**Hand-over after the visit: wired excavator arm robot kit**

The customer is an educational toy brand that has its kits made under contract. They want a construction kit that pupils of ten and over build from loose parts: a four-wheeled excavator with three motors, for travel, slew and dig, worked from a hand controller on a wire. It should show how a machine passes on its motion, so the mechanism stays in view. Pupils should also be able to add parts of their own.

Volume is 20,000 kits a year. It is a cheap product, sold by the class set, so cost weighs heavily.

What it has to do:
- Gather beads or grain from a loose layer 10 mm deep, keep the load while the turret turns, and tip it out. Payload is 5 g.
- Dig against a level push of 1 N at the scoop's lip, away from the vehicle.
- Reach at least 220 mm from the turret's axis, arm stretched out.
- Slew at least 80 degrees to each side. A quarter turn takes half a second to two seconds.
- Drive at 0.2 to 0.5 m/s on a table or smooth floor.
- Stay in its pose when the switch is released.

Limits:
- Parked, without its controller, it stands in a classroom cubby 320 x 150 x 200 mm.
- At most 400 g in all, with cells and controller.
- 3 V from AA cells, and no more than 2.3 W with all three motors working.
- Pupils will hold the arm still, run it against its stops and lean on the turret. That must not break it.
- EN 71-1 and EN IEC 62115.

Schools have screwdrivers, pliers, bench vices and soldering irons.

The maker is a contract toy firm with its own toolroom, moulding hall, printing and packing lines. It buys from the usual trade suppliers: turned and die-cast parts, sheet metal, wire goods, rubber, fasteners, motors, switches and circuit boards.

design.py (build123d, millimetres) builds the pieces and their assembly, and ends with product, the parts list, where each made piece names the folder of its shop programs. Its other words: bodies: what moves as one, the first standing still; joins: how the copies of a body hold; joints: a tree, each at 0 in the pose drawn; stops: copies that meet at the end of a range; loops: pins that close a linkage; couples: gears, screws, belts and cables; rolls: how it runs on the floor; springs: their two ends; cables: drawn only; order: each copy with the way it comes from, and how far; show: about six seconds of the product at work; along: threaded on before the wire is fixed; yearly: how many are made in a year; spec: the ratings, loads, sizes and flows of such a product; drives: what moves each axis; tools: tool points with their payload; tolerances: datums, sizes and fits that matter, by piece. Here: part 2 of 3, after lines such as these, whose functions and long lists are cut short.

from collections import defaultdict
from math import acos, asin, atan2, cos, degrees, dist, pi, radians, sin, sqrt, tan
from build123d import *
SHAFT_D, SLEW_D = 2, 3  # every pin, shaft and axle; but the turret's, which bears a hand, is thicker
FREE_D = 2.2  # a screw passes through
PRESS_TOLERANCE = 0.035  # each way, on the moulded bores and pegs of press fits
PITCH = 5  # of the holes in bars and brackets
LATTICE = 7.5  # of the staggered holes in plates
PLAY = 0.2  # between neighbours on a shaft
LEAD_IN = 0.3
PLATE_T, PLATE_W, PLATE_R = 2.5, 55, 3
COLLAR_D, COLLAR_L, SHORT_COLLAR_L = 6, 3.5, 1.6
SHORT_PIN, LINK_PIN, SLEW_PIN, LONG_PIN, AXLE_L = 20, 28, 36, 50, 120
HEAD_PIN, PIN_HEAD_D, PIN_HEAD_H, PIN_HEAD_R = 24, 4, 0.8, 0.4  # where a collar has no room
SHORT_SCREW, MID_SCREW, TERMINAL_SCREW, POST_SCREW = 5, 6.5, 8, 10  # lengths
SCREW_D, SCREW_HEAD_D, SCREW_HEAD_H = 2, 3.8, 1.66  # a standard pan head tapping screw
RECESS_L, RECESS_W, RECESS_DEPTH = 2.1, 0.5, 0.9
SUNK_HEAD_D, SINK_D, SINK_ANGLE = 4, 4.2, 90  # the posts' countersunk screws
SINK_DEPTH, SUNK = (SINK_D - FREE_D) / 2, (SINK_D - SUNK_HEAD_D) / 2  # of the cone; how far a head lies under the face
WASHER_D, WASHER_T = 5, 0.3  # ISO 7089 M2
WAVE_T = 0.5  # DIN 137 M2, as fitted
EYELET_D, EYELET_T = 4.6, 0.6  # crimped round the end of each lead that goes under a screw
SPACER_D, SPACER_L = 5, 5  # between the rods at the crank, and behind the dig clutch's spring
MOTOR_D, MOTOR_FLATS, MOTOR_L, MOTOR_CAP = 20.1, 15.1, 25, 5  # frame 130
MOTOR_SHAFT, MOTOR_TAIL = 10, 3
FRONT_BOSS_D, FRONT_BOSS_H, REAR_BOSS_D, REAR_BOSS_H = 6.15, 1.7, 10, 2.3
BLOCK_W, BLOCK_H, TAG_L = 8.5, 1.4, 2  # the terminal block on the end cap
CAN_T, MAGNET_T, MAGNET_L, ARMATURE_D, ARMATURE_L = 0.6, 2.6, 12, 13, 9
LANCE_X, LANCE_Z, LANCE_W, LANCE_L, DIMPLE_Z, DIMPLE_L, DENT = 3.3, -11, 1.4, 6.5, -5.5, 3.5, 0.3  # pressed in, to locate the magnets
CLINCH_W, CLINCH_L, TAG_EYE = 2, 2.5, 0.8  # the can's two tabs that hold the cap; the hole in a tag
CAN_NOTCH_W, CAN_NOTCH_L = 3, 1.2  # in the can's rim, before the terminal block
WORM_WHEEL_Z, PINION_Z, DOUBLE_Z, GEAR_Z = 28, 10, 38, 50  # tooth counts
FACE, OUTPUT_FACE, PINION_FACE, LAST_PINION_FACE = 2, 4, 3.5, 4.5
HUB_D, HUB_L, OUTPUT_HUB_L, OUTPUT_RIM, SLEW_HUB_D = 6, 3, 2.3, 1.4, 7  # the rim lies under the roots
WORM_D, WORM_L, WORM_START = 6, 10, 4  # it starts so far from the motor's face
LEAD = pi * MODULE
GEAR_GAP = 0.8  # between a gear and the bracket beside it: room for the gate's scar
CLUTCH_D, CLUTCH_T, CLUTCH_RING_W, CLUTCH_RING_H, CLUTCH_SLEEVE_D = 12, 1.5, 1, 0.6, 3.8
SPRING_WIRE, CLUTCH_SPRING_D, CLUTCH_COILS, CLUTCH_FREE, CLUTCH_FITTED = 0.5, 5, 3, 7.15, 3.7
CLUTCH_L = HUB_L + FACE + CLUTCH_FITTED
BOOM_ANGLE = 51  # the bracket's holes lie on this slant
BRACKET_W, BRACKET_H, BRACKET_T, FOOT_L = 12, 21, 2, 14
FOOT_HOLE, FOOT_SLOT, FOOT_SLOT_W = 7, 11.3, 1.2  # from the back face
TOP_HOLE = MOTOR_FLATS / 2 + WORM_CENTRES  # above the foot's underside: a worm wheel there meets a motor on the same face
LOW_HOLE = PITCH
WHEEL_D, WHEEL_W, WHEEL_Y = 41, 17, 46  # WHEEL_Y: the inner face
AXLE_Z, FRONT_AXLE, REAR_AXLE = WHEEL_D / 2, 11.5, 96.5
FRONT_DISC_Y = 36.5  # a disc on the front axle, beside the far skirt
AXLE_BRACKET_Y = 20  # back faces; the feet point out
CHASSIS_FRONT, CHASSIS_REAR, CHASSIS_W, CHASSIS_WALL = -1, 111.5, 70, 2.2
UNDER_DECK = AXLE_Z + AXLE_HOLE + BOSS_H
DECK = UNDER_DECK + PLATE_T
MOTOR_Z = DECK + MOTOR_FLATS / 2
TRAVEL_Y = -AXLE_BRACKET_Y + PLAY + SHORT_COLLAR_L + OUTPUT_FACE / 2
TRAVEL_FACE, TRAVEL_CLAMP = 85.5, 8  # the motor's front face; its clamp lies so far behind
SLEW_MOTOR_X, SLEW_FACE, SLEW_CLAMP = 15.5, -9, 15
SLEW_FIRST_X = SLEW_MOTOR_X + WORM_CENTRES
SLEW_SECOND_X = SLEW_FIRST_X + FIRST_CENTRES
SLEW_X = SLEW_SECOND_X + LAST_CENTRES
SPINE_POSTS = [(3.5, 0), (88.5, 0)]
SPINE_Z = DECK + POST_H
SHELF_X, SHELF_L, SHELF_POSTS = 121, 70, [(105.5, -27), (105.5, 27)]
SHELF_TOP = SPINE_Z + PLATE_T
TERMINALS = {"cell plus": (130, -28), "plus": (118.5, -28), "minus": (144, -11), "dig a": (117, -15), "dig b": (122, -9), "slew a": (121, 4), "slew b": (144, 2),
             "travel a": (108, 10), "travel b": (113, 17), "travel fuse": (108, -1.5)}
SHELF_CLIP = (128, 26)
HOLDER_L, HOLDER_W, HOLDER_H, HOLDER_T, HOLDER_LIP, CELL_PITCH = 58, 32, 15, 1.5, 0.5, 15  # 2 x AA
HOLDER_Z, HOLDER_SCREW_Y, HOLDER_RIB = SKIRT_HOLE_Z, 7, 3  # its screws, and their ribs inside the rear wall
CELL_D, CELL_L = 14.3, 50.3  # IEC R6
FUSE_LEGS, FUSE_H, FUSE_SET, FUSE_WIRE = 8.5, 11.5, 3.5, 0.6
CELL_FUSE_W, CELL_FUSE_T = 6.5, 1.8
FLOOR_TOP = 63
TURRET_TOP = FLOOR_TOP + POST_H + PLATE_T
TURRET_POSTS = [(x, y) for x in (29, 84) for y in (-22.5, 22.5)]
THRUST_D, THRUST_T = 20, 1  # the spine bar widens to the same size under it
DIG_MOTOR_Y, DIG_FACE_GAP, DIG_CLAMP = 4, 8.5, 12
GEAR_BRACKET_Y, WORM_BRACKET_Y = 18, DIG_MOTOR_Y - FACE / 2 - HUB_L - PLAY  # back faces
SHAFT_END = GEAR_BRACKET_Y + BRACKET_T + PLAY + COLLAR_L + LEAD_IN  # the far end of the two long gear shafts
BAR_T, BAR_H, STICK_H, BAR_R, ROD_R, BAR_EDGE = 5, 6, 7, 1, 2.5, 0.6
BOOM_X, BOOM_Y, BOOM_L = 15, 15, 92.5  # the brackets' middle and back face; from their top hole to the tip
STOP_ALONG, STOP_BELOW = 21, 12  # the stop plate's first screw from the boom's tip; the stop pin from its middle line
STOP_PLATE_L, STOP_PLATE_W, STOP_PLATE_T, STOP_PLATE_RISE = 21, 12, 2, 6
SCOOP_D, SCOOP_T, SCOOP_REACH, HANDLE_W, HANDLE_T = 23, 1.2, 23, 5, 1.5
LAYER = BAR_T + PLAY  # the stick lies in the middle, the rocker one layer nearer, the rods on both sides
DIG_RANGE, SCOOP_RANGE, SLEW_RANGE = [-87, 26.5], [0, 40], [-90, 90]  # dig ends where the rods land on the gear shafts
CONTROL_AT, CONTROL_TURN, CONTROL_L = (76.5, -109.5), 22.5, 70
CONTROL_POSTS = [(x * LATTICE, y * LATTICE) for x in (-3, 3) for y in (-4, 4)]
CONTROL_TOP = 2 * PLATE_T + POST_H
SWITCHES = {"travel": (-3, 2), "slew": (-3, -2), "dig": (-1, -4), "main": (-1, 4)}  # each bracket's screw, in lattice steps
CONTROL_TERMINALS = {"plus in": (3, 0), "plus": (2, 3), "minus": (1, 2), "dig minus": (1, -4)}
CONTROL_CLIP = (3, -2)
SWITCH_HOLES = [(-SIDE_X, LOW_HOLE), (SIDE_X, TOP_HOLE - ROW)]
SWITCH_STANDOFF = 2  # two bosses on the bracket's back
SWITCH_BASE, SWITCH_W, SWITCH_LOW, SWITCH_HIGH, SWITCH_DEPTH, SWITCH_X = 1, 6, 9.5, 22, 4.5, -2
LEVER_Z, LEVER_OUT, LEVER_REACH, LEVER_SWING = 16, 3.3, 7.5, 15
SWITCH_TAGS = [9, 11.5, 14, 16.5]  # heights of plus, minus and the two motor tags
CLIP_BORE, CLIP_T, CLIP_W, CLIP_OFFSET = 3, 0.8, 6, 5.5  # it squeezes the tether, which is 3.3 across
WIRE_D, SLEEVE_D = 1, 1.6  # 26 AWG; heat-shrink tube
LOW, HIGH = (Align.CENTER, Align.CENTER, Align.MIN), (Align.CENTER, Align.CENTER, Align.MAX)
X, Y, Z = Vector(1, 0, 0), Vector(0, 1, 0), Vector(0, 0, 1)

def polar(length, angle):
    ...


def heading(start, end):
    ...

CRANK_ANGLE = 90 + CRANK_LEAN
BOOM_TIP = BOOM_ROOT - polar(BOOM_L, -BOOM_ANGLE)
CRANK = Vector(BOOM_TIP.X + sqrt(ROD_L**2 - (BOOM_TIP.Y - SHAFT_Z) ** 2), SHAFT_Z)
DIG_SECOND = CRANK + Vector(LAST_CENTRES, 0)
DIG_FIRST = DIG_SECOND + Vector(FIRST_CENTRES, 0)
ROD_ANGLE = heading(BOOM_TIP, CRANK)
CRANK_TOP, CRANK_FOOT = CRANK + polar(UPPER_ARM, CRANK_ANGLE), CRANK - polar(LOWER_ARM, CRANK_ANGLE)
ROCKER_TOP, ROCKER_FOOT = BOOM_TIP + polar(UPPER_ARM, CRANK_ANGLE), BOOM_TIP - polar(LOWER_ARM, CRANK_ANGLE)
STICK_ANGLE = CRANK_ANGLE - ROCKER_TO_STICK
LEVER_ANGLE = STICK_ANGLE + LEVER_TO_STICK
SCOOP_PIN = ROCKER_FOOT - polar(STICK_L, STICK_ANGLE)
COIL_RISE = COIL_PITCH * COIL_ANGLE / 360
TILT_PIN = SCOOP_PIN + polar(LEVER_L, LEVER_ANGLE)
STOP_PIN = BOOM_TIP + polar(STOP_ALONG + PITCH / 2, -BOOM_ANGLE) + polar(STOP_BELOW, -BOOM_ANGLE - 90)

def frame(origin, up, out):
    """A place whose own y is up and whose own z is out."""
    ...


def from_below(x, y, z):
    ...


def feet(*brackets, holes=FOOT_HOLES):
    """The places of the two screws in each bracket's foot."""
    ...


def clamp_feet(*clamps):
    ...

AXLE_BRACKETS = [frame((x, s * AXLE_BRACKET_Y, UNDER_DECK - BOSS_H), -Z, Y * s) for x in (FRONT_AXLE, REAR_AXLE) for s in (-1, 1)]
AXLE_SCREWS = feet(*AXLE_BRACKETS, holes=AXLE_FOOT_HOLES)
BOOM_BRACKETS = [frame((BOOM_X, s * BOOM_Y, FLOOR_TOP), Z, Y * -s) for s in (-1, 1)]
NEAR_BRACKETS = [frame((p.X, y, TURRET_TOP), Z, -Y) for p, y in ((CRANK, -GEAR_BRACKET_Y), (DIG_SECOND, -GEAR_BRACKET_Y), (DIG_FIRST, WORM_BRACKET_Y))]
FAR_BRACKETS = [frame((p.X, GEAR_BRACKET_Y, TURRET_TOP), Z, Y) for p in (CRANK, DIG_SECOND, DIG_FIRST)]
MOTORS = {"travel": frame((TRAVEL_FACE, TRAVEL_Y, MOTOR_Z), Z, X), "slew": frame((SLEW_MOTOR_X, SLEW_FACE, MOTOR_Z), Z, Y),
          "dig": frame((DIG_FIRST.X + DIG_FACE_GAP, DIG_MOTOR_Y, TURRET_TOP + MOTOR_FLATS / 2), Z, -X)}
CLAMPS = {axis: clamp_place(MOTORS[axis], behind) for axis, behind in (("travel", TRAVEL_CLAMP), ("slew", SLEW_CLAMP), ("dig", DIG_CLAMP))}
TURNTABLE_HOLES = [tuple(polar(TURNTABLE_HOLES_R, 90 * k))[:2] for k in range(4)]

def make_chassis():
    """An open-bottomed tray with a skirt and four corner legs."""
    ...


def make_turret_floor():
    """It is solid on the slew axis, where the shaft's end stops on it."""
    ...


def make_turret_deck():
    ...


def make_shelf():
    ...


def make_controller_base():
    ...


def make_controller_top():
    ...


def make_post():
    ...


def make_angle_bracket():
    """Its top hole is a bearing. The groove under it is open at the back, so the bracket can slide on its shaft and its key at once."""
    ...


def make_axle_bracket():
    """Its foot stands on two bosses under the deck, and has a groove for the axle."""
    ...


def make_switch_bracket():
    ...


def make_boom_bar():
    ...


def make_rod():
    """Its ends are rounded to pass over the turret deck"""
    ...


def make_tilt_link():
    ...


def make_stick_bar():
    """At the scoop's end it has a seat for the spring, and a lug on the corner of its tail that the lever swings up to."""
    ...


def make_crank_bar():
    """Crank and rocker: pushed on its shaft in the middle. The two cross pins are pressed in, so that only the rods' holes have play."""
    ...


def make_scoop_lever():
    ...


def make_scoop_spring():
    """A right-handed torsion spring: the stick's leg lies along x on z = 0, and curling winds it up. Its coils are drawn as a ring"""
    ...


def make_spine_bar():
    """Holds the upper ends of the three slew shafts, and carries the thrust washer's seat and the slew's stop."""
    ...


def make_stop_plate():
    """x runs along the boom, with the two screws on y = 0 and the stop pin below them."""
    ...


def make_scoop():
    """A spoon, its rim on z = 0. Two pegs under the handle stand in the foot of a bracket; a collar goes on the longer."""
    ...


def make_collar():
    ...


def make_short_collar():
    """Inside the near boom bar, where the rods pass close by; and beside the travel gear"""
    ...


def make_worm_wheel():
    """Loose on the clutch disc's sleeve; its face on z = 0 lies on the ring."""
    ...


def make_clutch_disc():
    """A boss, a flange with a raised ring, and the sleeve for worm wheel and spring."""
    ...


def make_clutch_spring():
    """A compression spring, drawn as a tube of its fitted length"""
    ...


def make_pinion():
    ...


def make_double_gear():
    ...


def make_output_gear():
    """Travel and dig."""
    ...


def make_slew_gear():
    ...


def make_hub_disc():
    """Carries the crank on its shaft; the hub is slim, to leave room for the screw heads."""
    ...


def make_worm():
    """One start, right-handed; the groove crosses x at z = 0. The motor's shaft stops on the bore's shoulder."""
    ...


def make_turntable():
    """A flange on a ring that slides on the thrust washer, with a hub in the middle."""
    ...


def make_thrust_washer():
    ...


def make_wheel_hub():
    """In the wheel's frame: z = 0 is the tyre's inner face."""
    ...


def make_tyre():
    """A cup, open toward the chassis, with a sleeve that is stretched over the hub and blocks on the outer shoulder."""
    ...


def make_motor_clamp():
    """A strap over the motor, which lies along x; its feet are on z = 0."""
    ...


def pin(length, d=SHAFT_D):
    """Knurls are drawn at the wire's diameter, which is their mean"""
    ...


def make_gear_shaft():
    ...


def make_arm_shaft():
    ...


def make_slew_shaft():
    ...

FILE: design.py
# ================================================================ pieces that are bought
def screw(length):
    """Pan head, thread-forming, with a cross recess."""
    r, head, point = SCREW_D / 2, SCREW_HEAD_D / 2, 0.8 * SCREW_D
    with BuildPart() as body:
        with BuildSketch(Plane.XZ):
            with BuildLine():
                Polyline((head - 0.6, SCREW_HEAD_H), (0, SCREW_HEAD_H), (0, -length), (0.2, -length), (r, point - length), (r, 0), (head, 0), (head, 0.9))
                RadiusArc((head, 0.9), (head - 0.6, SCREW_HEAD_H), -1)
            make_face()
        revolve(axis=Axis.Z)
        with PolarLocations(0, 2, angular_range=180):
            with Locations((0, 0, SCREW_HEAD_H)):
                Box(RECESS_L, RECESS_W, RECESS_DEPTH, align=HIGH, mode=Mode.SUBTRACT)
    return body.part


def make_post_screw():
    """Countersunk, thread-forming, with a cross recess; the head's top is on z = 0."""
    r, head, point = SCREW_D / 2, SUNK_HEAD_D / 2, 0.8 * SCREW_D
    with BuildPart() as body:
        with BuildSketch(Plane.XZ):
            Polygon((0, 0), (0, -POST_SCREW), (0.2, -POST_SCREW), (r, point - POST_SCREW), (r, r - head), (head, 0), align=None)
        revolve(axis=Axis.Z)
        with PolarLocations(0, 2, angular_range=180):
            Box(RECESS_L, RECESS_W, RECESS_DEPTH - 0.2, align=HIGH, mode=Mode.SUBTRACT)
    return body.part


def ring(outer, length):
    with BuildPart() as body:
        Cylinder(outer / 2, length, align=LOW)
        Hole(FREE_D / 2)
    return body.part


def motor_outline(inset, z):
    with BuildSketch(Plane.XY.offset(z), mode=Mode.PRIVATE) as outline:
        Circle(MOTOR_D / 2 - inset)
        Rectangle(MOTOR_D, MOTOR_FLATS - 2 * inset, mode=Mode.INTERSECT)
    return outline.sketch


def make_motor_can():
    """Frame 130: the front face is on z = 0, the shaft points to +z, the terminals to +y."""
    with BuildPart() as can:
        extrude(motor_outline(0, 0), MOTOR_L - MOTOR_CAP, dir=-Z)
        fillet(can.faces().sort_by(Axis.Z)[-1].edges(), 0.9)
        extrude(motor_outline(CAN_T, -1), MOTOR_L, dir=-Z, mode=Mode.SUBTRACT)
        Cylinder(FRONT_BOSS_D / 2, FRONT_BOSS_H, align=LOW)
        with Locations((0, 0, LANCE_Z)):
            with GridLocations(2 * LANCE_X, MOTOR_FLATS, 2, 2):
                Box(LANCE_W, 2 * DENT, LANCE_L, mode=Mode.SUBTRACT)
        with Locations(*[(s * MOTOR_D / 2, 0, DIMPLE_Z) for s in (-1, 1)]):
            Box(2 * DENT, DIMPLE_L, LANCE_W, mode=Mode.SUBTRACT)
        with Locations((0, MOTOR_FLATS / 2, MOTOR_CAP - MOTOR_L)):
            Box(CAN_NOTCH_W, 3 * CAN_T, CAN_NOTCH_L, align=LOW, mode=Mode.SUBTRACT)
        with Locations(*[(s * (MOTOR_D / 2 - CAN_T + 0.1), 0, MOTOR_CAP - MOTOR_L) for s in (-1, 1)]):
            Box(CAN_T, CLINCH_W - 0.2, CLINCH_L, align=HIGH)
        Hole(SHAFT_D / 2 + 0.02)
    return can.part


def make_motor_cap():
    with BuildPart() as cap:
        extrude(motor_outline(0, -MOTOR_L), MOTOR_CAP, dir=Z)
        fillet(cap.faces().sort_by(Axis.Z)[0].edges(), 0.8)
        with BuildSketch(Plane.XY.offset(-MOTOR_L)):
            Circle(REAR_BOSS_D / 2)
            with Locations((0, 4 - MOTOR_FLATS / 2)):
                Rectangle(REAR_BOSS_D, 4, align=(Align.CENTER, Align.MAX), mode=Mode.SUBTRACT)
        extrude(amount=-REAR_BOSS_H)
        with Locations((0, MOTOR_FLATS / 2, MOTOR_CAP / 2 - MOTOR_L)):
            Box(BLOCK_W, 2 * BLOCK_H, MOTOR_CAP)
            with Locations((0, BLOCK_H - 0.3, 0)):
                Box(BLOCK_W + 2 * TAG_L, 0.3, 1.6)
                with GridLocations(BLOCK_W + TAG_L, 0, 2, 1):
                    Cylinder(TAG_EYE / 2, 0.5, rotation=(90, 0, 0), mode=Mode.SUBTRACT)
        with Locations(*[(s * MOTOR_D / 2, 0, MOTOR_CAP / 2 - MOTOR_L) for s in (-1, 1)]):  # where the can's tabs are bent in
            Box(1.6, CLINCH_W, MOTOR_CAP, mode=Mode.SUBTRACT)
        with Locations((0, 0, 1.2 - MOTOR_L)):  # room for commutator and brushes
            Cylinder(4, MOTOR_CAP, align=LOW, mode=Mode.SUBTRACT)
        Hole(SHAFT_D / 2 + 0.02)
    return cap.part


def make_motor_magnet():
    with BuildPart() as magnet:
        with BuildSketch(Plane.XY.offset(-MOTOR_L / 2 + 2.5)):
            Circle(MOTOR_D / 2 - CAN_T)
            Circle(MOTOR_D / 2 - CAN_T - MAGNET_T, mode=Mode.SUBTRACT)
            Rectangle(MOTOR_D, 12, align=(Align.MIN, Align.CENTER), mode=Mode.INTERSECT)
        extrude(amount=MAGNET_L / 2, both=True)
    return magnet.part


def make_motor_rotor():
    """Shaft, three wound poles and the commutator."""
    with BuildPart() as rotor:
        with Locations((0, 0, -MOTOR_L - MOTOR_TAIL)):
            Cylinder(SHAFT_D / 2, MOTOR_TAIL + MOTOR_L + MOTOR_SHAFT, align=LOW)
        chamfer(rotor.edges().filter_by(GeomType.CIRCLE), LEAD_IN)
        with BuildSketch(Plane.XY.offset(-MOTOR_L / 2 + 2.5)):
            Circle(ARMATURE_D / 2)
            with PolarLocations(ARMATURE_D / 2, 3):
                SlotOverall(7, 1.6, mode=Mode.SUBTRACT)
        extrude(amount=ARMATURE_L / 2, both=True)
        with Locations((0, 0, -MOTOR_L / 2 + 2.5)):
            Cylinder(4.5, ARMATURE_L + 5)
        with Locations((0, 0, 1.4 - MOTOR_L)):
            Cylinder(2, MOTOR_L - 2.6, align=LOW)
    return rotor.part


CELL_Z, POCKET_L = HOLDER_T + CELL_D / 2, HOLDER_L - 2 * HOLDER_T
RIVET_D, RIVET_H = 4.4, 0.6


def make_holder_tray():
    """The underside is on z = 0 and the cells lie along x."""
    with BuildPart() as tray:
        Box(HOLDER_L, HOLDER_W, HOLDER_H, align=LOW)
        fillet(tray.edges().filter_by(Axis.X), 1.5)
        with Locations((0, 0, HOLDER_T)):
            Box(POCKET_L, CELL_PITCH + CELL_D - 2 * HOLDER_LIP, HOLDER_H, align=LOW, mode=Mode.SUBTRACT)
        with Locations(*[Location((0, s * CELL_PITCH / 2, CELL_Z + 0.02), (0, 90, 0)) for s in (-1, 1)]):
            Cylinder(CELL_D / 2, POCKET_L, mode=Mode.SUBTRACT)
        with Locations((0, 0, CELL_Z + 1)):  # room for fingers
            Box(HOLDER_L / 3, HOLDER_W, HOLDER_H, align=LOW, mode=Mode.SUBTRACT)
        with Locations((-HOLDER_SCREW_Y, 0), (HOLDER_SCREW_Y, 0)):
            Hole(FREE_D / 2)
        with Locations(*[Location((0, s * CELL_PITCH / 2, CELL_Z), (0, 90, 0)) for s in (-1, 1)]):
            Cylinder(1.2, HOLDER_L, mode=Mode.SUBTRACT)
    return tray.part


def make_holder_rivet():
    """An eyelet through the end wall, whose inner face is on z = 0: a cell's contact inside, a wire's outside."""
    with BuildPart() as eyelet:
        with Locations((0, 0, -HOLDER_T - RIVET_H), (0, 0, 0)):
            Cylinder(RIVET_D / 2, RIVET_H, align=LOW)
        with Locations((0, 0, -HOLDER_T)):
            Cylinder(1.2, HOLDER_T, align=LOW)
        Hole(0.8)
    return eyelet.part


def make_holder_spring():
    """The conical coil that presses on a cell's minus, drawn as its envelope"""
    high = POCKET_L - 2 * RIVET_H - CELL_L + 0.4
    with BuildPart() as spring:
        with BuildSketch(Plane.XZ):
            Polygon((1.4, RIVET_H), (2.2, RIVET_H), (4, RIVET_H + high), (3.2, RIVET_H + high), align=None)
        revolve(axis=Axis.Z)
    return spring.part


def make_cell():
    with BuildPart() as cell:
        Cylinder(CELL_D / 2, CELL_L - 1.2, align=LOW)
        chamfer(cell.edges().filter_by(GeomType.CIRCLE), 0.4)
        Cylinder(2.55, CELL_L, align=LOW)
    return cell.part


def make_cell_fuse():
    """A strap in an insulating jacket. It lies on the holder's end wall, on z = 0, and covers the two eyelets that it joins."""
    with BuildPart() as strap:
        with BuildSketch():
            SlotCenterToCenter(CELL_PITCH, CELL_FUSE_W)
        extrude(amount=CELL_FUSE_T)
        fillet(strap.faces().sort_by(Axis.Z)[-1].edges(), 0.6)
        with GridLocations(CELL_PITCH, 0, 2, 1):
            Cylinder(RIVET_D / 2 + 0.05, RIVET_H, align=LOW, mode=Mode.SUBTRACT)
    return strap.part


FUSE_SPAN = TERMINALS["cell plus"][0] - TERMINALS["plus"][0]


def make_fuse():
    """A bead on two bent legs, whose eyes lie under two terminal screws."""
    with BuildPart() as fuse:
        with BuildLine() as legs:
            FilletPolyline(*[(s * FUSE_LEGS / 2, y, z) for s, y, z in ((-1, 1.2, FUSE_WIRE / 2), (-1, FUSE_SET, FUSE_WIRE / 2), (-1, FUSE_SET, FUSE_H),
                                                                        (1, FUSE_SET, FUSE_H), (1, FUSE_SET, FUSE_WIRE / 2), (1, 1.2, FUSE_WIRE / 2))], radius=0.7)
        with BuildSketch(Plane(legs.wire() @ 0, z_dir=legs.wire() % 0)):
            Circle(FUSE_WIRE / 2 - 0.02)
        sweep(path=legs.wire())
        with Locations((0, FUSE_SET, FUSE_H)):
            bead = Cylinder(2.2, FUSE_LEGS - 2.5, rotation=(0, 90, 0), mode=Mode.PRIVATE)
        add(bead.fillet(1.5, bead.edges().filter_by(GeomType.CIRCLE)))
        with Locations((-FUSE_SPAN / 2, 0), (FUSE_SPAN / 2, 0)):
            Cylinder(EYELET_D / 2, FUSE_WIRE, align=LOW)
            Cylinder(FREE_D / 2, 2 * FUSE_WIRE + 1, mode=Mode.SUBTRACT)
    return fuse.part


def switch_case(tags):
    """In its bracket's frame, with its base on z = 0."""
    with BuildPart() as case:
        with BuildSketch():
            with Locations((0, LOW_HOLE - 2.3)):
                RectangleRounded(BRACKET_W - 1, BRACKET_H - LOW_HOLE + 1.3, 1, align=(Align.CENTER, Align.MIN))
            with Locations(*SWITCH_HOLES):
                Circle(FREE_D / 2, mode=Mode.SUBTRACT)
        extrude(amount=-SWITCH_BASE)
        with Locations((SWITCH_X, (SWITCH_LOW + SWITCH_HIGH) / 2, -SWITCH_DEPTH / 2)):
            Box(SWITCH_W, SWITCH_HIGH - SWITCH_LOW, SWITCH_DEPTH)
        with Locations((SWITCH_X, (SWITCH_LOW + SWITCH_HIGH) / 2, -SWITCH_BASE - SWITCH_DEPTH / 2)):
            Box(SWITCH_W - 2, SWITCH_HIGH - SWITCH_LOW - 2, SWITCH_DEPTH, mode=Mode.SUBTRACT)
        with Locations((SWITCH_X, LEVER_Z, -LEVER_OUT)):
            Cylinder(0.55, SWITCH_W, rotation=(0, 90, 0), mode=Mode.SUBTRACT)
        with Locations(*[(BRACKET_W / 2, h, -SWITCH_BASE / 2) for h in tags]):
            Box(2 * TAG_L, 1.2, 0.4)
    return case.part


def make_reversing_switch_case():
    return switch_case(SWITCH_TAGS)


def make_main_switch_case():
    return switch_case(SWITCH_TAGS[:2])


def make_switch_lever():
    with BuildPart() as lever:
        with BuildSketch(Plane.YZ.offset(SWITCH_X)) as side:
            with Locations((LEVER_Z, -LEVER_OUT - 1)):
                RectangleRounded(SWITCH_HIGH - SWITCH_LOW - 4, 3.4, 0.8)
            with Locations((LEVER_Z, -(LEVER_OUT + LEVER_REACH) / 2)):
                SlotOverall(LEVER_REACH - LEVER_OUT + 1, 2.6, rotation=90)
        extrude(amount=SWITCH_W / 2 - 1.1, both=True)
        with Locations((SWITCH_X, LEVER_Z, -LEVER_OUT)):
            Cylinder(0.5, SWITCH_W, rotation=(0, 90, 0))
    return lever.part


def make_cable_clip():
    """A P-clip, screwed down at the origin; the wires run along y."""
    with BuildPart() as clip:
        with BuildSketch(Plane.XZ):
            with Locations((-CLIP_OFFSET, 0)):
                Rectangle(CLIP_OFFSET + 3, 2 * CLIP_T, align=(Align.MIN, Align.MIN))
            with Locations((-CLIP_OFFSET, CLIP_BORE / 2 + CLIP_T)):
                Circle(CLIP_BORE / 2 + CLIP_T)
                Circle(CLIP_BORE / 2, mode=Mode.SUBTRACT)
        extrude(amount=CLIP_W / 2, both=True)
        Hole(FREE_D / 2)
    return clip.part


# ================================================================ where each copy goes, in the order of building
PLACES, BODIES, JOINS = defaultdict(list), defaultdict(list, chassis=[]), []


def fit(piece, body, *places):
    """Notes copies of a piece on a body, and gives their names."""
    names = [f"{piece}-{len(PLACES[piece]) + k + 1}" for k in range(len(places))]
    PLACES[piece] += places
    BODIES[body] += names
    return names


def put(names, way=Z, travel=250):
    return [{"put": names, "from": [round(v, 4) for v in way], "travel": travel}]


def group(name, steps, way=Z, travel=250):
    return [{"group": name, "steps": steps}, *put(["@" + name], way, travel)]


def own(place, way=Z):
    """A direction of a place, in the product's frame."""
    return (place * Pos(way)).position - place.position


def screws(piece, body, places):
    return put(fit(piece, body, *places), own(places[0]))


def post_screws(body, places):
    """The places lie on the plate's face."""
    return screws("Post screw", body, [p * Pos(0, 0, -SUNK) for p in places])


def pressed(piece, body, place, on):
    names = fit(piece, body, place)
    JOINS.append([names[0], on[0], "press"])
    return names


def facing(point, y, angle=0, toward=-1):
    """A place in the arm's plane at depth y; its own z points along y * toward."""
    return Location(Plane((point.X, y, point.Y), x_dir=(cos(radians(angle)), 0, sin(radians(angle))), z_dir=Y * toward))


def collar(body, point, face, side, on):
    """A collar pushed on a cross shaft from that side, up to the face."""
    return put(pressed("Collar", body, facing(point, face + side * PLAY, toward=side), on), Y * side)


def terminals(places, fused=()):
    """Two eyelets, or a fuse's eye and one eyelet, under a wave washer that keeps them pressed when the plate creeps."""
    lower = fit("Lead eyelet", "chassis", *[p for name, (p, _) in places.items() if name not in fused])
    upper = [p for _, p in places.values()]
    steps = put(lower) + put(fit("Lead eyelet", "chassis", *upper)) + put(fit("Wave washer", "chassis", *[p * Pos(0, 0, EYELET_T) for p in upper]))
    return steps + screws("Terminal screw", "chassis", [p * Pos(0, 0, EYELET_T + WAVE_T) for p in upper])


def eyelets(place):
    return place, place * Pos(0, 0, EYELET_T)


def clip(place):
    names = fit("Cable clip", "chassis", place)
    return put(names) + screws("Screw", "chassis", [place * Pos(0, 0, 2 * CLIP_T)])


WORMS, CANS, ROTORS = {}, {}, {}


def motor(axis, body, mesh, turn):
    """A motor with its worm, under its clamp. The worm's groove faces the wheel, which lies at turn about the shaft and mesh from the face."""
    place = MOTORS[axis]
    CANS[axis], ROTORS[axis] = fit("Motor can", body, place), fit("Motor rotor", axis + " rotor", place)
    parts = CANS[axis] + ROTORS[axis] + fit("Motor cap", body, place) + fit("Motor magnet", body, place, place * Rot(0, 0, 180))
    WORMS[axis] = pressed("Worm", axis + " rotor", place * Pos(0, 0, WORM_START) * Rot(0, 0, turn - 360 * (mesh - WORM_START) / LEAD), ROTORS[axis])
    strap = fit("Motor clamp", body, CLAMPS[axis])
    JOINS.append([strap[0], CANS[axis][0], "clamp"])
    return group(axis + " motor", put(parts) + put(WORMS[axis], own(place))) + put(strap) + screws("Short screw", body, clamp_feet(CLAMPS[axis]))


CLUTCH_SPRINGS = []


def clutch(body, place, shaft):
    """Disc, worm wheel and spring on a shaft; the place is the end of the disc's boss. Gives the wheel and the steps."""
    disc, wheel = pressed("Clutch disc", body, place, shaft), fit("Worm wheel", body, place * Pos(0, 0, HUB_L))
    spring = fit("Clutch spring", body, place * Pos(0, 0, HUB_L + FACE))
    CLUTCH_SPRINGS.append({"copy": spring[0], **{end: [body, list((place * Pos(0, 0, z)).position)] for end, z in (("from", HUB_L + FACE), ("to", CLUTCH_L))}})
    return wheel, put(shaft) + put(disc, -own(place)) + put(wheel, own(place)) + put(spring, own(place))


# ---- running gear: each axle is built up on the bench, and hung under the chassis by its brackets
FRONT, REAR = Vector(FRONT_AXLE, AXLE_Z), Vector(REAR_AXLE, AXLE_Z)
order = put(fit("Chassis", "chassis", Pos()))
order += put(fit("Post", "chassis", *[Pos(x, y, DECK) for x, y in SPINE_POSTS + SHELF_POSTS]))
order += post_screws("chassis", [from_below(x, y, UNDER_DECK) for x, y in SPINE_POSTS + SHELF_POSTS])
front_axle, rear_axle = fit("Axle", "front axle", facing(FRONT, AXLE_L / 2)), fit("Axle", "rear axle", facing(REAR, AXLE_L / 2))
travel_gear = pressed("Output gear", "rear axle", facing(REAR, TRAVEL_Y - OUTPUT_FACE / 2, 90, 1), rear_axle)
for body, axle, centre, near_collar, brackets in (("front axle", front_axle, FRONT, "Collar", AXLE_BRACKETS[:2]), ("rear axle", rear_axle, REAR, "Short collar", AXLE_BRACKETS[2:])):
    steps = put(axle) + (put(travel_gear, Y) if axle is rear_axle else [])
    for piece, side in ((near_collar, -1), ("Collar", 1)):
        steps += put(pressed(piece, body, facing(centre, side * (AXLE_BRACKET_Y - PLAY), toward=-side), axle), Y * side)
    for place in brackets:
        steps += put(fit("Axle bracket", "chassis", place), own(place))
    order += group(body, steps, -Z)
order += screws("Screw", "chassis", AXLE_SCREWS)
order += put(pressed("Hub disc", "front axle", facing(FRONT, FRONT_DISC_Y, toward=1), front_axle), Y)
TYRES = defaultdict(list)
for body, axle, centre in (("front axle", front_axle, FRONT), ("rear axle", rear_axle, REAR)):
    for side in (-1, 1):
        wheel = facing(centre, side * WHEEL_Y, toward=side)
        hub = pressed("Wheel hub", body, wheel, axle)
        TYRES[body] += pressed("Tyre", body, wheel, hub)
        order += group("wheel with " + hub[0], put(hub) + put(TYRES[body][-1:], Y * -side), Y * side)

# ---- the two chassis motors and the slew train
order += motor("travel", "chassis", REAR_AXLE - TRAVEL_FACE, -90) + motor("slew", "chassis", -SLEW_FACE, 180)
IDLER_Z = (UNDER_DECK + SPINE_Z + BAR_T - LINK_PIN) / 2
DOUBLE_GEAR_Z, SLEW_CLUTCH_Z = SPINE_Z - PLAY - LAST_PINION_FACE - FACE, MOTOR_Z - FACE / 2 - HUB_L
slew_first = fit("Gear shaft", "slew first shaft", Pos(SLEW_FIRST_X, 0, IDLER_Z))
slew_wheel, steps = clutch("slew first shaft", Pos(SLEW_FIRST_X, 0, SLEW_CLUTCH_Z), slew_first)
slew_pinion = pressed("Pinion", "slew first shaft", from_below(SLEW_FIRST_X, 0, SLEW_CLUTCH_Z + CLUTCH_L + PINION_FACE) * Rot(0, 0, 180 / PINION_Z), slew_first)
order += group("slew first shaft", steps + put(slew_pinion) + put(pressed("Collar", "slew first shaft", Pos(SLEW_FIRST_X, 0, DECK), slew_first), -Z))
slew_second = fit("Gear shaft", "slew second shaft", Pos(SLEW_SECOND_X, 0, IDLER_Z))
slew_double = pressed("Double gear", "slew second shaft", Pos(SLEW_SECOND_X, 0, DOUBLE_GEAR_Z), slew_second)
order += group("slew second shaft", put(slew_second) + put(slew_double, -Z) + put(pressed("Collar", "slew second shaft", Pos(SLEW_SECOND_X, 0, DECK), slew_second), -Z))
order += put(pressed("Collar", "slew first shaft", Pos(SLEW_FIRST_X, 0, SPINE_Z - PLAY - COLLAR_L), slew_first))
slew_shaft = fit("Slew shaft", "turret", Pos(SLEW_X, 0, FLOOR_TOP - PLATE_T - SLEW_PIN))
slew_gear = pressed("Slew gear", "turret", from_below(SLEW_X, 0, SPINE_Z - PLAY) * Rot(0, 0, 180 / GEAR_Z), slew_shaft)  # under the spine bar, it keeps the turret down
order += group("slew shaft", put(slew_shaft) + put(slew_gear, -Z))
spine = fit("Spine bar", "chassis", Pos(0, 0, SPINE_Z + BAR_T / 2))
order += put(spine) + post_screws("chassis", [Pos(x, y, SPINE_Z + BAR_T) for x, y in SPINE_POSTS])
order += put(fit("Thrust washer", "chassis", Pos(SLEW_X, 0, SPINE_Z + BAR_T)))

# ---- cells, shelf and terminals
HOLDER = frame((CHASSIS_REAR, 0, HOLDER_Z), Z, X)
CONTACTS = {(row, end): HOLDER * Location((end * POCKET_L / 2, row * CELL_PITCH / 2, CELL_Z), (0, -90 * end, 0)) for row in (-1, 1) for end in (-1, 1)}
tray = fit("Holder tray", "chassis", HOLDER)
rivets = fit("Holder rivet", "chassis", *CONTACTS.values())
cell_fuse = fit("Cell fuse", "chassis", frame((HOLDER * Pos(HOLDER_L / 2, 0, CELL_Z)).position, X, Y))
JOINS += [[cell_fuse[0], rivet, "solder"] for rivet, (_, end) in zip(rivets, CONTACTS) if end > 0]
order += group("cell holder", put(tray + rivets + fit("Holder spring", "chassis", *[CONTACTS[row, row] for row in (-1, 1)]), X) + put(cell_fuse, Y), X)
order += screws("Screw", "chassis", [HOLDER * Pos(s * HOLDER_SCREW_Y, 0, HOLDER_T) for s in (-1, 1)])
order += put(fit("Shelf", "chassis", Pos(0, 0, SHELF_TOP))) + post_screws("chassis", [Pos(x, y, SHELF_TOP) for x, y in SHELF_POSTS])
order += put(fit("Fuse", "chassis", Pos(TERMINALS["plus"][0] + FUSE_SPAN / 2, TERMINALS["plus"][1], SHELF_TOP)))
order += put(fit("Travel fuse", "chassis", Pos(TERMINALS["travel a"][0], TERMINALS["travel a"][1] - FUSE_SPAN / 2, SHELF_TOP) * Rot(0, 0, -90)))
SHELF = {name: eyelets(Pos(x, y, SHELF_TOP)) for name, (x, y) in TERMINALS.items()}
SHELF_CLIP_PLACE = Pos(*SHELF_CLIP, SHELF_TOP) * Rot(0, 0, 180)
order += terminals(SHELF, fused=("cell plus", "plus", "travel a", "travel fuse")) + clip(SHELF_CLIP_PLACE)

# ---- turret floor and boom
turret_floor = fit("Turret floor", "turret", Pos(0, 0, FLOOR_TOP))
turret = put(turret_floor)
turret += put(pressed("Turntable", "turret", Pos(SLEW_X, 0, SPINE_Z + BAR_T + THRUST_T), slew_shaft), -Z)
turret += screws("Screw", "turret", [Pos(SLEW_X + x, y, FLOOR_TOP) for x, y in TURNTABLE_HOLES])
turret += put(fit("Post", "turret", *[Pos(x, y, FLOOR_TOP) for x, y in TURRET_POSTS]))
turret += post_screws("turret", [from_below(x, y, FLOOR_TOP - PLATE_T) for x, y in TURRET_POSTS])
rocker_pin = fit("Long pin", "rocker", facing(BOOM_TIP, LONG_PIN / 2))
rocker = pressed("Crank bar", "rocker", facing(BOOM_TIP, -LAYER, CRANK_ANGLE), rocker_pin)
boom = put(rocker_pin) + put(rocker, -Y) + put(pressed("Short collar", "rocker", facing(BOOM_TIP, PLAY - BOOM_Y, toward=1), rocker_pin), -Y)
along_boom = lambda length: BOOM_TIP + polar(length, -BOOM_ANGLE)
PLATE_FACE = BOOM_Y + BAR_T + STOP_PLATE_T
for side, place in zip((-1, 1), BOOM_BRACKETS):
    half = put(fit("Boom bar", "turret", facing(BOOM_TIP, side * (BOOM_Y + BAR_T / 2), -BOOM_ANGLE))) + put(fit("Angle bracket", "turret", place), Y * -side)
    half += screws("Screw", "turret", [facing(along_boom(BOOM_L + k * PITCH), side * (BOOM_Y - BRACKET_T), toward=-side) for k in (0, 1)])
    half += put(fit("Stop plate", "turret", facing(along_boom(STOP_ALONG + PITCH / 2), side * (PLATE_FACE - STOP_PLATE_T / 2), -BOOM_ANGLE)), Y * side)
    half += screws("Screw", "turret", [facing(along_boom(STOP_ALONG + k * PITCH), side * PLATE_FACE, toward=side) for k in (0, 1)])
    boom += group(("near", "far")[side > 0] + " boom", half, Y * side) + collar("rocker", BOOM_TIP, side * (BOOM_Y + BAR_T), side, rocker_pin)
turret += group("boom", boom) + screws("Screw", "turret", feet(*BOOM_BRACKETS))
order += group("turret", turret)  # pressed on the slew shaft before the deck covers it: the ram bears on the floor between the turntable's screws, and the shaft is backed from below

# ---- the turret deck with its drive, built on the bench; crank and rods go in on their shaft
deck = put(fit("Turret deck", "turret", Pos(0, 0, TURRET_TOP)))
for place in NEAR_BRACKETS:
    deck += put(fit("Angle bracket", "turret", place)) + screws("Screw", "turret", feet(place))
NEAR_FACE, FAR_FACE = -2 * LAYER - BAR_T / 2, LAYER + BAR_T / 2
GEAR_FACE = GEAR_BRACKET_Y - GEAR_GAP
ROD_ENDS = {"lower": (ROCKER_FOOT, CRANK_FOOT), "upper": (ROCKER_TOP, CRANK_TOP)}

crank_shaft = fit("Arm shaft", "crank", facing(CRANK, SHAFT_END))
crank = pressed("Crank bar", "crank", facing(CRANK, -LAYER, CRANK_ANGLE), crank_shaft)
steps = put(crank_shaft) + put(pressed("Hub disc", "crank", facing(CRANK, BAR_T / 2 - LAYER, CRANK_ANGLE, 1), crank_shaft), -Y) + put(crank, -Y)
steps += screws("Screw", "crank", [facing(CRANK + polar(s * PITCH, CRANK_ANGLE), BAR_T / 2 - LAYER + FACE, toward=1) for s in (-1, 1)])
RODS = {}
for level, (front, rear) in ROD_ENDS.items():
    for side, y in (("near", -2 * LAYER), ("far", LAYER)):
        RODS[side, level] = fit("Rod", f"{side} {level} rod", facing(front, y, ROD_ANGLE))
    cross_pin = pressed("Headed pin", "crank", facing(rear, FAR_FACE + PLAY), crank)  # a collar on the far side would strike the gears
    steps += group(level + " crank pin", put(cross_pin) + put(RODS["far", level], -Y) + put(fit("Spacer", "crank", facing(rear, SPACER_L / 2)), -Y), Y)
    steps += put(RODS["near", level], -Y) + collar("crank", rear, NEAR_FACE, -1, cross_pin)
dig_gear = pressed("Output gear", "crank", facing(CRANK, GEAR_FACE - OUTPUT_HUB_L - OUTPUT_FACE, 180 / GEAR_Z, 1), crank_shaft)
deck += group("crank", steps + put(dig_gear, Y), Y) + motor("dig", "turret", DIG_FACE_GAP, 90)
dig_first = fit("Gear shaft", "dig first shaft", facing(DIG_FIRST, GEAR_BRACKET_Y + BRACKET_T + LEAD_IN))
dig_wheel, steps = clutch("dig first shaft", facing(DIG_FIRST, WORM_BRACKET_Y + PLAY, toward=1), dig_first)
dig_pinion = pressed("Pinion", "dig first shaft", facing(DIG_FIRST, GEAR_FACE, 180 / PINION_Z), dig_first)
deck += group("dig first shaft", steps + put(fit("Spacer", "dig first shaft", facing(DIG_FIRST, GEAR_FACE - PINION_FACE)), Y) + put(dig_pinion, Y), Y)
dig_second = fit("Arm shaft", "dig second shaft", facing(DIG_SECOND, SHAFT_END))
dig_double = pressed("Double gear", "dig second shaft", facing(DIG_SECOND, GEAR_FACE), dig_second)
deck += group("dig second shaft", put(dig_second) + put(dig_double, Y), Y)
for place in FAR_BRACKETS:
    deck += put(fit("Angle bracket", "turret", place), Y) + screws("Screw", "turret", feet(place))
for body, point, shaft in (("crank", CRANK, crank_shaft), ("dig second shaft", DIG_SECOND, dig_second)):
    for side in (-1, 1):
        deck += collar(body, point, side * (GEAR_BRACKET_Y + BRACKET_T), side, shaft)
deck += collar("dig first shaft", DIG_FIRST, WORM_BRACKET_Y - BRACKET_T, -1, dig_first)
order += [{"group": "deck", "steps": deck}, {"put": ["@deck"], "path": [[0, 0, 3], [15, 0, 0], [0, 0, 150]]}]  # the rods slide in on both sides of the rocker
order += post_screws("turret", [Pos(x, y, TURRET_TOP) for x, y in TURRET_POSTS])

# ---- stick, spring, scoop and tilt link: pinned together on the bench, and then to the rocker
LEVER_FACE = -LAYER - BAR_T / 2
SCOOP_ANGLE = LEVER_ANGLE + BOOM_ANGLE - 90  # the bracket's upright, from its foot to its top hole
SCOOP_BRACKET = frame(facing(SCOOP_PIN - polar(TOP_HOLE, SCOOP_ANGLE), LEVER_FACE - BRACKET_T).position, own(facing(SCOOP_PIN, 0, SCOOP_ANGLE), X), Y)
SCOOP = SCOOP_BRACKET * Location(Plane((0, BRACKET_T + HANDLE_T, FOOT_HOLE), x_dir=-X, z_dir=Y))
lever = fit("Scoop lever", "scoop", facing(SCOOP_PIN, -LAYER, LEVER_ANGLE))
scoop = fit("Scoop", "scoop", SCOOP)
steps = put(fit("Angle bracket", "scoop", SCOOP_BRACKET)) + put(scoop, own(SCOOP))
steps += put(pressed("Collar", "scoop", SCOOP * from_below(PITCH / 2, 0, -HANDLE_T - BRACKET_T), scoop), -own(SCOOP)) + put(lever, Y)
steps += screws("Screw", "scoop", [facing(SCOOP_PIN - polar(PITCH, LEVER_ANGLE), LEVER_FACE - BRACKET_T)])
stick = fit("Stick bar", "stick", facing(ROCKER_FOOT, 0, STICK_ANGLE + 180))
link = fit("Tilt link", "tilt link", facing(ROCKER_TOP, 0, heading(ROCKER_TOP, TILT_PIN)))
COIL = facing(SCOOP_PIN, (COIL_RISE - LAYER) / 2, STICK_ANGLE)
scoop_spring = fit("Scoop spring", "stick", COIL)
steps = put(stick) + put(scoop_spring, -Y) + group("scoop", steps, -Y)
for point, face, bar_to_add in ((SCOOP_PIN, LEVER_FACE - BRACKET_T, []), (TILT_PIN, LEVER_FACE, put(link, Y))):
    cross_pin = fit("Short pin", "scoop", facing(point, (face + BAR_T / 2 + SHORT_PIN) / 2))
    steps += put(cross_pin, -Y) + collar("scoop", point, face, -1, cross_pin) + bar_to_add + collar("scoop", point, BAR_T / 2, 1, cross_pin)
order += group("stick", steps, -X)
cross_pin = pressed("Link pin", "rocker", facing(ROCKER_TOP, (NEAR_FACE + FAR_FACE + LINK_PIN) / 2), rocker)
order += put(cross_pin, -Y) + collar("rocker", ROCKER_TOP, NEAR_FACE, -1, cross_pin) + collar("rocker", ROCKER_TOP, FAR_FACE, 1, cross_pin)
cross_pin = pressed("Headed pin", "rocker", facing(ROCKER_FOOT, NEAR_FACE - PLAY, toward=1), rocker)  # a collar on the near side would strike the boom
order += put(cross_pin, -Y)
order += [{"put": pressed("Collar", "rocker", facing(ROCKER_FOOT, FAR_FACE + PLAY, toward=1), cross_pin), "path": [[0, HEAD_PIN + NEAR_FACE - FAR_FACE - PLAY, 0], [-150, 0, 0]]}]
stop_pin = fit("Long pin", "turret", facing(STOP_PIN, LONG_PIN / 2))
order += put(stop_pin, -Y)
for side in (-1, 1):
    order += collar("turret", STOP_PIN, side * (PLATE_FACE - PLAY), side, stop_pin)

# ---- controller
CONTROL = Pos(*CONTROL_AT) * Rot(0, 0, CONTROL_TURN)
on_top = lambda i, j: CONTROL * Pos(i * LATTICE, j * LATTICE, CONTROL_TOP)
control = put(fit("Controller base", "chassis", CONTROL * Pos(0, 0, PLATE_T)))
control += put(fit("Post", "chassis", *[CONTROL * Pos(x, y, PLATE_T) for x, y in CONTROL_POSTS]))
control += post_screws("chassis", [CONTROL * from_below(x, y, 0) for x, y in CONTROL_POSTS])
control += put(fit("Controller top", "chassis", on_top(0, 0))) + post_screws("chassis", [CONTROL * Pos(x, y, CONTROL_TOP) for x, y in CONTROL_POSTS])
SWITCH_PLACES = {}
for name, at in SWITCHES.items():
    kind, stand = "Main switch" if name == "main" else "Reversing switch", on_top(*at) * frame((PITCH / 2, FOOT_HOLE, 0), Z, -Y)
    place = SWITCH_PLACES[name] = stand * Pos(0, 0, -SWITCH_STANDOFF)
    steps = put(fit("Switch bracket", "chassis", stand)) + put(fit(kind + " case", "chassis", place) + fit(kind + " lever", name + " lever", place), -own(place))
    steps += screws("Short screw", "chassis", [place * from_below(x, h, -SWITCH_BASE) for x, h in SWITCH_HOLES])
    control += group(name + " switch", steps) + put(fit("Washer", "chassis", feet(stand)[0])) + screws("Screw", "chassis", [feet(stand)[0] * Pos(0, 0, WASHER_T)])
PANEL = {name: eyelets(on_top(*at)) for name, at in CONTROL_TERMINALS.items()}
control += terminals(PANEL) + clip(on_top(*CONTROL_CLIP))
order += group("controller", control, -Y)
cells = fit("Cell", "chassis", *[CONTACTS[row, row] * Pos(0, 0, POCKET_L - RIVET_H - CELL_L) for row in (-1, 1)])
JOINS += [[cell, tray[0], "snap"] for cell in cells]
order += put(cells, X)


# ================================================================ wires
RED, BLACK, GREY = "#b03040 plastic", "black plastic", "#a9adb8 plastic"
TETHER_Z = CLIP_BORE / 2 + 0.1
TETHER_LOOP = [(130, 68), (112, 110), (116, 150), (150, 158), (168, 115), (160, 60), (132, 10), (114, -35), (114, -70)]  # 0.6 m in all, slack on the floor
TETHER_DROP = [(134, 44, 46), (134, 50, 22)]
TETHER_RISE = [(38, 8, TETHER_Z), (33, -14, 7), (32, -25, 21.5), (24, -28, 30.5)]  # in the controller's frame


def on_panel(*points):
    return [(CONTROL * Pos(p)).position for p in points]


def motor_tag(axis, side):
    return (MOTORS[axis] * Pos(side * (BLOCK_W / 2 + TAG_L), MOTOR_FLATS / 2 + BLOCK_H - 0.3, MOTOR_CAP / 2 - MOTOR_L)).position


def switch_tag(name, tag):
    return (SWITCH_PLACES[name] * Pos(BRACKET_W / 2 + TAG_L, SWITCH_TAGS[tag], -SWITCH_BASE / 2)).position


def contact(row, end):
    return (CONTACTS[row, end] * Pos(0, 1.5, -HOLDER_T - RIVET_H)).position


def runs(points):
    """The direction of a smooth line at each of its points; it is level where it lies on the floor."""
    chords = [b - a for a, b in zip(points, points[1:])]
    inner = [a.normalized() * b.length + b.normalized() * a.length for a, b in zip(chords, chords[1:])]
    inner = [Vector(v.X, v.Y) if p.Z < CLIP_BORE else v for p, v in zip(points[1:], inner)]
    return [v.normalized() for v in (chords[0], *inner, chords[-1])]


def wire(finish, *way, on_turret=0):
    """A wire through points; the first of them may ride on the turret. Either end may be the place of its eyelet."""
    points = [p.position if isinstance(p, Location) else Vector(p) for p in way]
    for end, beside in ((0, 1), (-1, -2)):
        if isinstance(way[end], Location):
            reach = points[beside] - points[end]
            points[end] += Vector(reach.X, reach.Y).normalized() * EYELET_D / 2 + Z * WIRE_D / 2
    return {"d": WIRE_D, "finish": finish, "through": [["turret" if k < on_turret else "chassis", list(p), list(run)] for k, (p, run) in enumerate(zip(points, runs(points)))]}


def sleeve(lead):
    """Heat-shrink tube over a motor's tag and the first stretch of its lead, so that the lead doesn't bend at the solder."""
    return {"d": SLEEVE_D, "finish": BLACK, "through": lead["through"][:2]}


def tether_core(number):
    """One of eight cores, seven round one, from the shelf's clip to the controller's."""
    through = lambda place, ys: [(place * Pos(-CLIP_OFFSET, y * CLIP_W, CLIP_BORE / 2 + CLIP_T)).position for y in ys]
    line = [*through(SHELF_CLIP_PLACE, (0.8, 0.5, -0.5, -1.2)), *map(Vector, TETHER_DROP), *[Vector(x, y, TETHER_Z) for x, y in TETHER_LOOP],
            *on_panel(*TETHER_RISE), *through(on_top(*CONTROL_CLIP), (-0.9, -0.5, 0.5, 0.8))]
    offset, across, points = polar((CLIP_BORE - WIRE_D) / 2 * (number < 7), 360 / 7 * number), X, []
    for point, run in zip(line, runs(line)):
        across = (across - run * across.dot(run)).normalized()
        points.append(point + across * offset.X + run.cross(across) * offset.Y)
    return points


CORES = [  # finish, terminal and way on the shelf, way and end on the controller
    (RED, "plus", [(114.5, -23, 54), (117, -10, 58), (130, 8, 56)], [(19, -5.5, 27.5)], PANEL["plus in"][0]),
    (GREY, "minus", [(139, -3, 55), (135, 10, 55)], [(15, -2, 28.5), (11, 8, 28.5)], PANEL["minus"][0]),
    (RED, "travel a", [(118, 10, 54.5), (129, 12, 54.5)], [(15, 0, 31.5), (7, 15, 36.5), (-4, 22, 39)], switch_tag("travel", 2)),
    (GREY, "travel b", [(120, 14, 54), (129, 14, 54)], [(16, 1, 32.5), (8, 16, 38.5), (-4, 22, 41.5)], switch_tag("travel", 3)),
    (RED, "slew a", [(127, 7, 53.5), (132, 14, 53.5)], [(14, -2, 31.5), (5, 0, 36.5), (-5, -6, 39)], switch_tag("slew", 2)),
    (GREY, "slew b", [(139, 8, 53.5), (135, 15, 53.5)], [(15, -1, 32.5), (5, 1, 38.5), (-5, -6, 41.5)], switch_tag("slew", 3)),
    (RED, "dig a", [(125, -14, 54), (131, -4, 56), (133, 11, 54.5)], [(15, -3, 29.5), (9, -4, 33.5), (8, -14, 38.5)], switch_tag("dig", 2)),
    (GREY, "dig b", [(128, -2, 54), (132, 11, 54)], [(15, -2, 30.5), (8, -3, 35.5), (7, -14, 41)], switch_tag("dig", 3)),
]
MOTOR_LEADS = [
    wire(RED, motor_tag("slew", 1), (10.5, -37, 43.5), (19, -41, 42), (39, -36, 43), (63, -32, 50), (89, -28, 56), (106, -17, 58), (116, -3, 55), SHELF["slew a"][0]),
    wire(BLACK, motor_tag("slew", -1), (33, -30, 43), (48, -24, 47), (74, -26, 47), (96, -24, 56), (113, -10, 60), (134, -2, 56), SHELF["slew b"][0]),
    wire(RED, motor_tag("travel", -1), (65, -27, 43), (75, -32, 41), (87, -32, 46), (89, -19, 54), (98, -9, 55.5), SHELF["travel fuse"][1]),
    wire(BLACK, motor_tag("travel", 1), (72, -7.5, 45.5), (83, -9, 51), (95, -5, 57), (104, 9, 56), SHELF["travel b"][0]),
    wire(RED, motor_tag("dig", -1), (102, 7.5, 102.5), (104, -5, 94), (104, -30, 65), (92, -40, 52), (90, -42, 41), (100, -42, 40), (108, -39, 52), (112, -26, 56), SHELF["dig a"][0], on_turret=3),
    wire(BLACK, motor_tag("dig", 1), (100, -5, 99), (105, -10, 89), (115, -29, 61), (109, -39, 57), (98, -41, 59), (94, -33, 59), (103, -23, 56), (114, -8, 55), SHELF["dig b"][0], on_turret=3),
]
CABLES = [
    wire(RED, contact(1, -1), (119, -33, 37), (119, -35, 44), (123, -38.5, 49.5), (128, -36, 53), SHELF["cell plus"][1]),
    wire(BLACK, contact(-1, -1), (118, -33, 22), (116, -33, 40), (124, -38.5, 50), (133, -33, 56), (141, -21, 54.5), SHELF["minus"][0]),
    *MOTOR_LEADS,
    *map(sleeve, MOTOR_LEADS),
    *[wire(finish, SHELF[name][1], *near, *tether_core(k), *on_panel(*far), end) for k, (finish, name, near, far, end) in enumerate(CORES)],
    wire(RED, PANEL["plus in"][1], *on_panel((18, 14, 29.5), (10, 31, 32.5)), switch_tag("main", 0)),
    wire(RED, switch_tag("main", 1), *on_panel((11, 37, 35.5), (16, 31, 30.5)), PANEL["plus"][0]),
    # plus and minus loop on from switch to switch, so that no screw has more than two eyelets
    wire(RED, PANEL["plus"][1], *on_panel((5, 22, 29.5), (-5, 22.5, 33.5)), switch_tag("travel", 0)),
    wire(RED, switch_tag("travel", 0), *on_panel((-5, 19, 32.5), (-1, 9, 31.5), (-5, -1, 32.5)), switch_tag("slew", 0)),
    wire(RED, switch_tag("slew", 0), *on_panel((-3, -7, 33), (8, -11, 33), (9.5, -18, 34)), switch_tag("dig", 0)),
    wire(BLACK, PANEL["minus"][1], *on_panel((0, 18, 30.5), (-6, 22, 36)), switch_tag("travel", 1)),
    wire(BLACK, switch_tag("travel", 1), *on_panel((-6, 19, 35.5), (-3, 9, 34), (-6, -1, 35.5)), switch_tag("slew", 1)),
    wire(BLACK, switch_tag("slew", 1), *on_panel((-4, -5, 35), (6, -8, 30), (7, -19, 28)), PANEL["dig minus"][0]),
    wire(BLACK, PANEL["dig minus"][1], *on_panel((13, -28, 29.5), (11, -23.5, 35.5)), switch_tag("dig", 1)),
]


# ================================================================ joints
def hinge(name, on, moves, at, axis, **more):
    return {"name": name, "type": "hinge", "on": on, "moves": moves, "at": list(at), "axis": list(axis), **more}


def arm_point(point, y=0):
    return [point.X, y, point.Y]


def lever_hinge(name, **more):
    place = SWITCH_PLACES[name]
    return hinge(name + " lever", "chassis", name + " lever", (place * Pos(SWITCH_X, LEVER_Z, -LEVER_OUT)).position, own(place, X), **more)


def mesh(follows, drive, ratio, follower, driver):
    return {"follows": follows, "drive": drive, "ratio": ratio, "between": follower + driver}


JOINTS = [
    hinge("travel", "chassis", "rear axle", arm_point(REAR), -Y),
    hinge("front axle", "chassis", "front axle", arm_point(FRONT), -Y),
    hinge("slew", "chassis", "turret", (SLEW_X, 0, SPINE_Z), Z, range=SLEW_RANGE),
    hinge("slew second shaft", "chassis", "slew second shaft", (SLEW_SECOND_X, 0, DECK), Z),
    hinge("slew first shaft", "chassis", "slew first shaft", (SLEW_FIRST_X, 0, DECK), Z),
    hinge("dig", "turret", "crank", arm_point(CRANK), -Y, range=DIG_RANGE),
    hinge("dig second shaft", "turret", "dig second shaft", arm_point(DIG_SECOND), -Y),
    hinge("dig first shaft", "turret", "dig first shaft", arm_point(DIG_FIRST, DIG_MOTOR_Y), -Y),
    *[hinge(axis + " rotor", "turret" if axis == "dig" else "chassis", axis + " rotor", place.position, own(place)) for axis, place in MOTORS.items()],
    hinge("rocker", "turret", "rocker", arm_point(BOOM_TIP), -Y),
    *[hinge(f"{side} {level} rod", "crank", f"{side} {level} rod", arm_point(ROD_ENDS[level][1]), -Y) for side, level in RODS],
    hinge("stick", "rocker", "stick", arm_point(ROCKER_FOOT), -Y),
    hinge("scoop", "stick", "scoop", arm_point(SCOOP_PIN), -Y, range=SCOOP_RANGE),  # it has no motor: the spring holds it open, and the stop pin curls it
    hinge("tilt link", "rocker", "tilt link", arm_point(ROCKER_TOP), -Y),
    # a finger holds these three against the springs inside the switches, which bring them back to off
    *[lever_hinge(axis, range=[-LEVER_SWING, LEVER_SWING], holds_by="hand") for axis in MOTORS],
    lever_hinge("main", range=[0, LEVER_SWING], holds_by=["Main switch case-1", "Main switch lever-1"]),
]
COUPLES = [
    mesh("travel rotor", "travel", GEAR_Z, WORMS["travel"], travel_gear),
    mesh("slew second shaft", "slew", -GEAR_Z / PINION_Z, slew_double, slew_gear),
    mesh("slew first shaft", "slew second shaft", -DOUBLE_Z / PINION_Z, slew_pinion, slew_double),
    mesh("slew rotor", "slew first shaft", WORM_WHEEL_Z, WORMS["slew"], slew_wheel),
    mesh("dig second shaft", "dig", -GEAR_Z / PINION_Z, dig_double, dig_gear),
    mesh("dig first shaft", "dig second shaft", -DOUBLE_Z / PINION_Z, dig_pinion, dig_double),
    mesh("dig rotor", "dig first shaft", WORM_WHEEL_Z, WORMS["dig"], dig_wheel),
]

# ================================================================ drives and materials
MOTOR_RPM, MOTOR_TORQUE, MOTOR_STALL = 6400, 0.00076, 0.0029  # at best efficiency and at standstill, N m
TRAIN = WORM_WHEEL_Z * DOUBLE_Z * GEAR_Z / PINION_Z**2  # 532 : 1
WORM_EFFICIENCY, SPUR_EFFICIENCY = 0.35, 0.85  # the latter of one stage with its bearings
WORK_TORQUE = MOTOR_TORQUE * TRAIN * WORM_EFFICIENCY * SPUR_EFFICIENCY**2  # 0.10 N m
CLUTCH_FORCE, CLUTCH_FRICTION = 8, 0.2  # the spring's, N; on the ring and on the spring's end
CLUTCH_TORQUE = CLUTCH_FRICTION * CLUTCH_FORCE * (CLUTCH_D - CLUTCH_RING_W + CLUTCH_SPRING_D - SPRING_WIRE) / 2000
SLIP_TORQUE = CLUTCH_TORQUE * TRAIN / WORM_WHEEL_Z * SPUR_EFFICIENCY**2  # 0.17 N m: 23 MPa in the last pinion's teeth, and 44 % of the motor's stall torque
MOTOR = "small brushed DC motor 130, 3 V, 8700 rpm, with suppression capacitor"
HOLDER_NAME = "battery holder 2 x AA, 58 x 32 x 15, 3 V"
REVERSING = "lever switch (on)-off-(on), DPDT reversing, spring return, 2 A 12 V"
MAIN = "lever switch on-off, latching, 3 A 12 V"
YELLOW, NATURAL = "#e89a50 plastic", "#cfc4cc plastic"


def made(names, material, finish, **more):
    return {name: {"folder": name.lower().replace(" ", "_"), "material": material, "finish": finish, **more} for name in names}


def bought(name, material, finish, grams, **more):
    return {"bought": name, "material": material, "finish": finish, "grams": grams, **more}


def press_limits(names, d, *points):
    """For the bore or peg of that diameter whose axis passes each point."""
    return {name: {"features": [{"at": list(p), "d": d, "size": [-PRESS_TOLERANCE, PRESS_TOLERANCE]} for p in points]} for name in names}


if __name__ == "__main__":
    def copies(name, piece):
        return [place * piece for place in PLACES[name]]

    assembly = Compound(children=[
        *copies("Chassis", make_chassis()),  # Chassis
        *copies("Turret floor", make_turret_floor()),  # Turret floor
        *copies("Turret deck", make_turret_deck()),  # Turret deck
        *copies("Shelf", make_shelf()),  # Shelf
        *copies("Controller base", make_controller_base()),  # Controller base
        *copies("Controller top", make_controller_top()),  # Controller top
        *copies("Post", make_post()),  # Post
        *copies("Angle bracket", make_angle_bracket()),  # Angle bracket
        *copies("Axle bracket", make_axle_bracket()),  # Axle bracket
        *copies("Switch bracket", make_switch_bracket()),  # Switch bracket
        *copies("Boom bar", make_boom_bar()),  # Boom bar
        *copies("Rod", make_rod()),  # Rod
        *copies("Stick bar", make_stick_bar()),  # Stick bar
        *copies("Tilt link", make_tilt_link()),  # Tilt link
        *copies("Crank bar", make_crank_bar()),  # Crank bar
        *copies("Scoop lever", make_scoop_lever()),  # Scoop lever
        *copies("Scoop spring", make_scoop_spring()),  # Scoop spring
        *copies("Spine bar", make_spine_bar()),  # Spine bar
        *copies("Stop plate", make_stop_plate()),  # Stop plate
        *copies("Scoop", make_scoop()),  # Scoop
        *copies("Collar", make_collar()),  # Collar
        *copies("Short collar", make_short_collar()),  # Short collar
        *copies("Worm", make_worm()),  # Worm
        *copies("Worm wheel", make_worm_wheel()),  # Worm wheel
        *copies("Clutch disc", make_clutch_disc()),  # Clutch disc
        *copies("Clutch spring", make_clutch_spring()),  # Clutch spring
        *copies("Pinion", make_pinion()),  # Pinion
        *copies("Double gear", make_double_gear()),  # Double gear
        *copies("Output gear", make_output_gear()),  # Output gear
        *copies("Slew gear", make_slew_gear()),  # Slew gear
        *copies("Hub disc", make_hub_disc()),  # Hub disc
        *copies("Turntable", make_turntable()),  # Turntable
        *copies("Thrust washer", make_thrust_washer()),  # Thrust washer
        *copies("Wheel hub", make_wheel_hub()),  # Wheel hub
        *copies("Tyre", make_tyre()),  # Tyre
        *copies("Motor clamp", make_motor_clamp()),  # Motor clamp
        *copies("Short pin", pin(SHORT_PIN)),  # Short pin
        *copies("Link pin", pin(LINK_PIN)),  # Link pin
        *copies("Gear shaft", make_gear_shaft()),  # Gear shaft
        *copies("Arm shaft", make_arm_shaft()),  # Arm shaft
        *copies("Slew shaft", make_slew_shaft()),  # Slew shaft
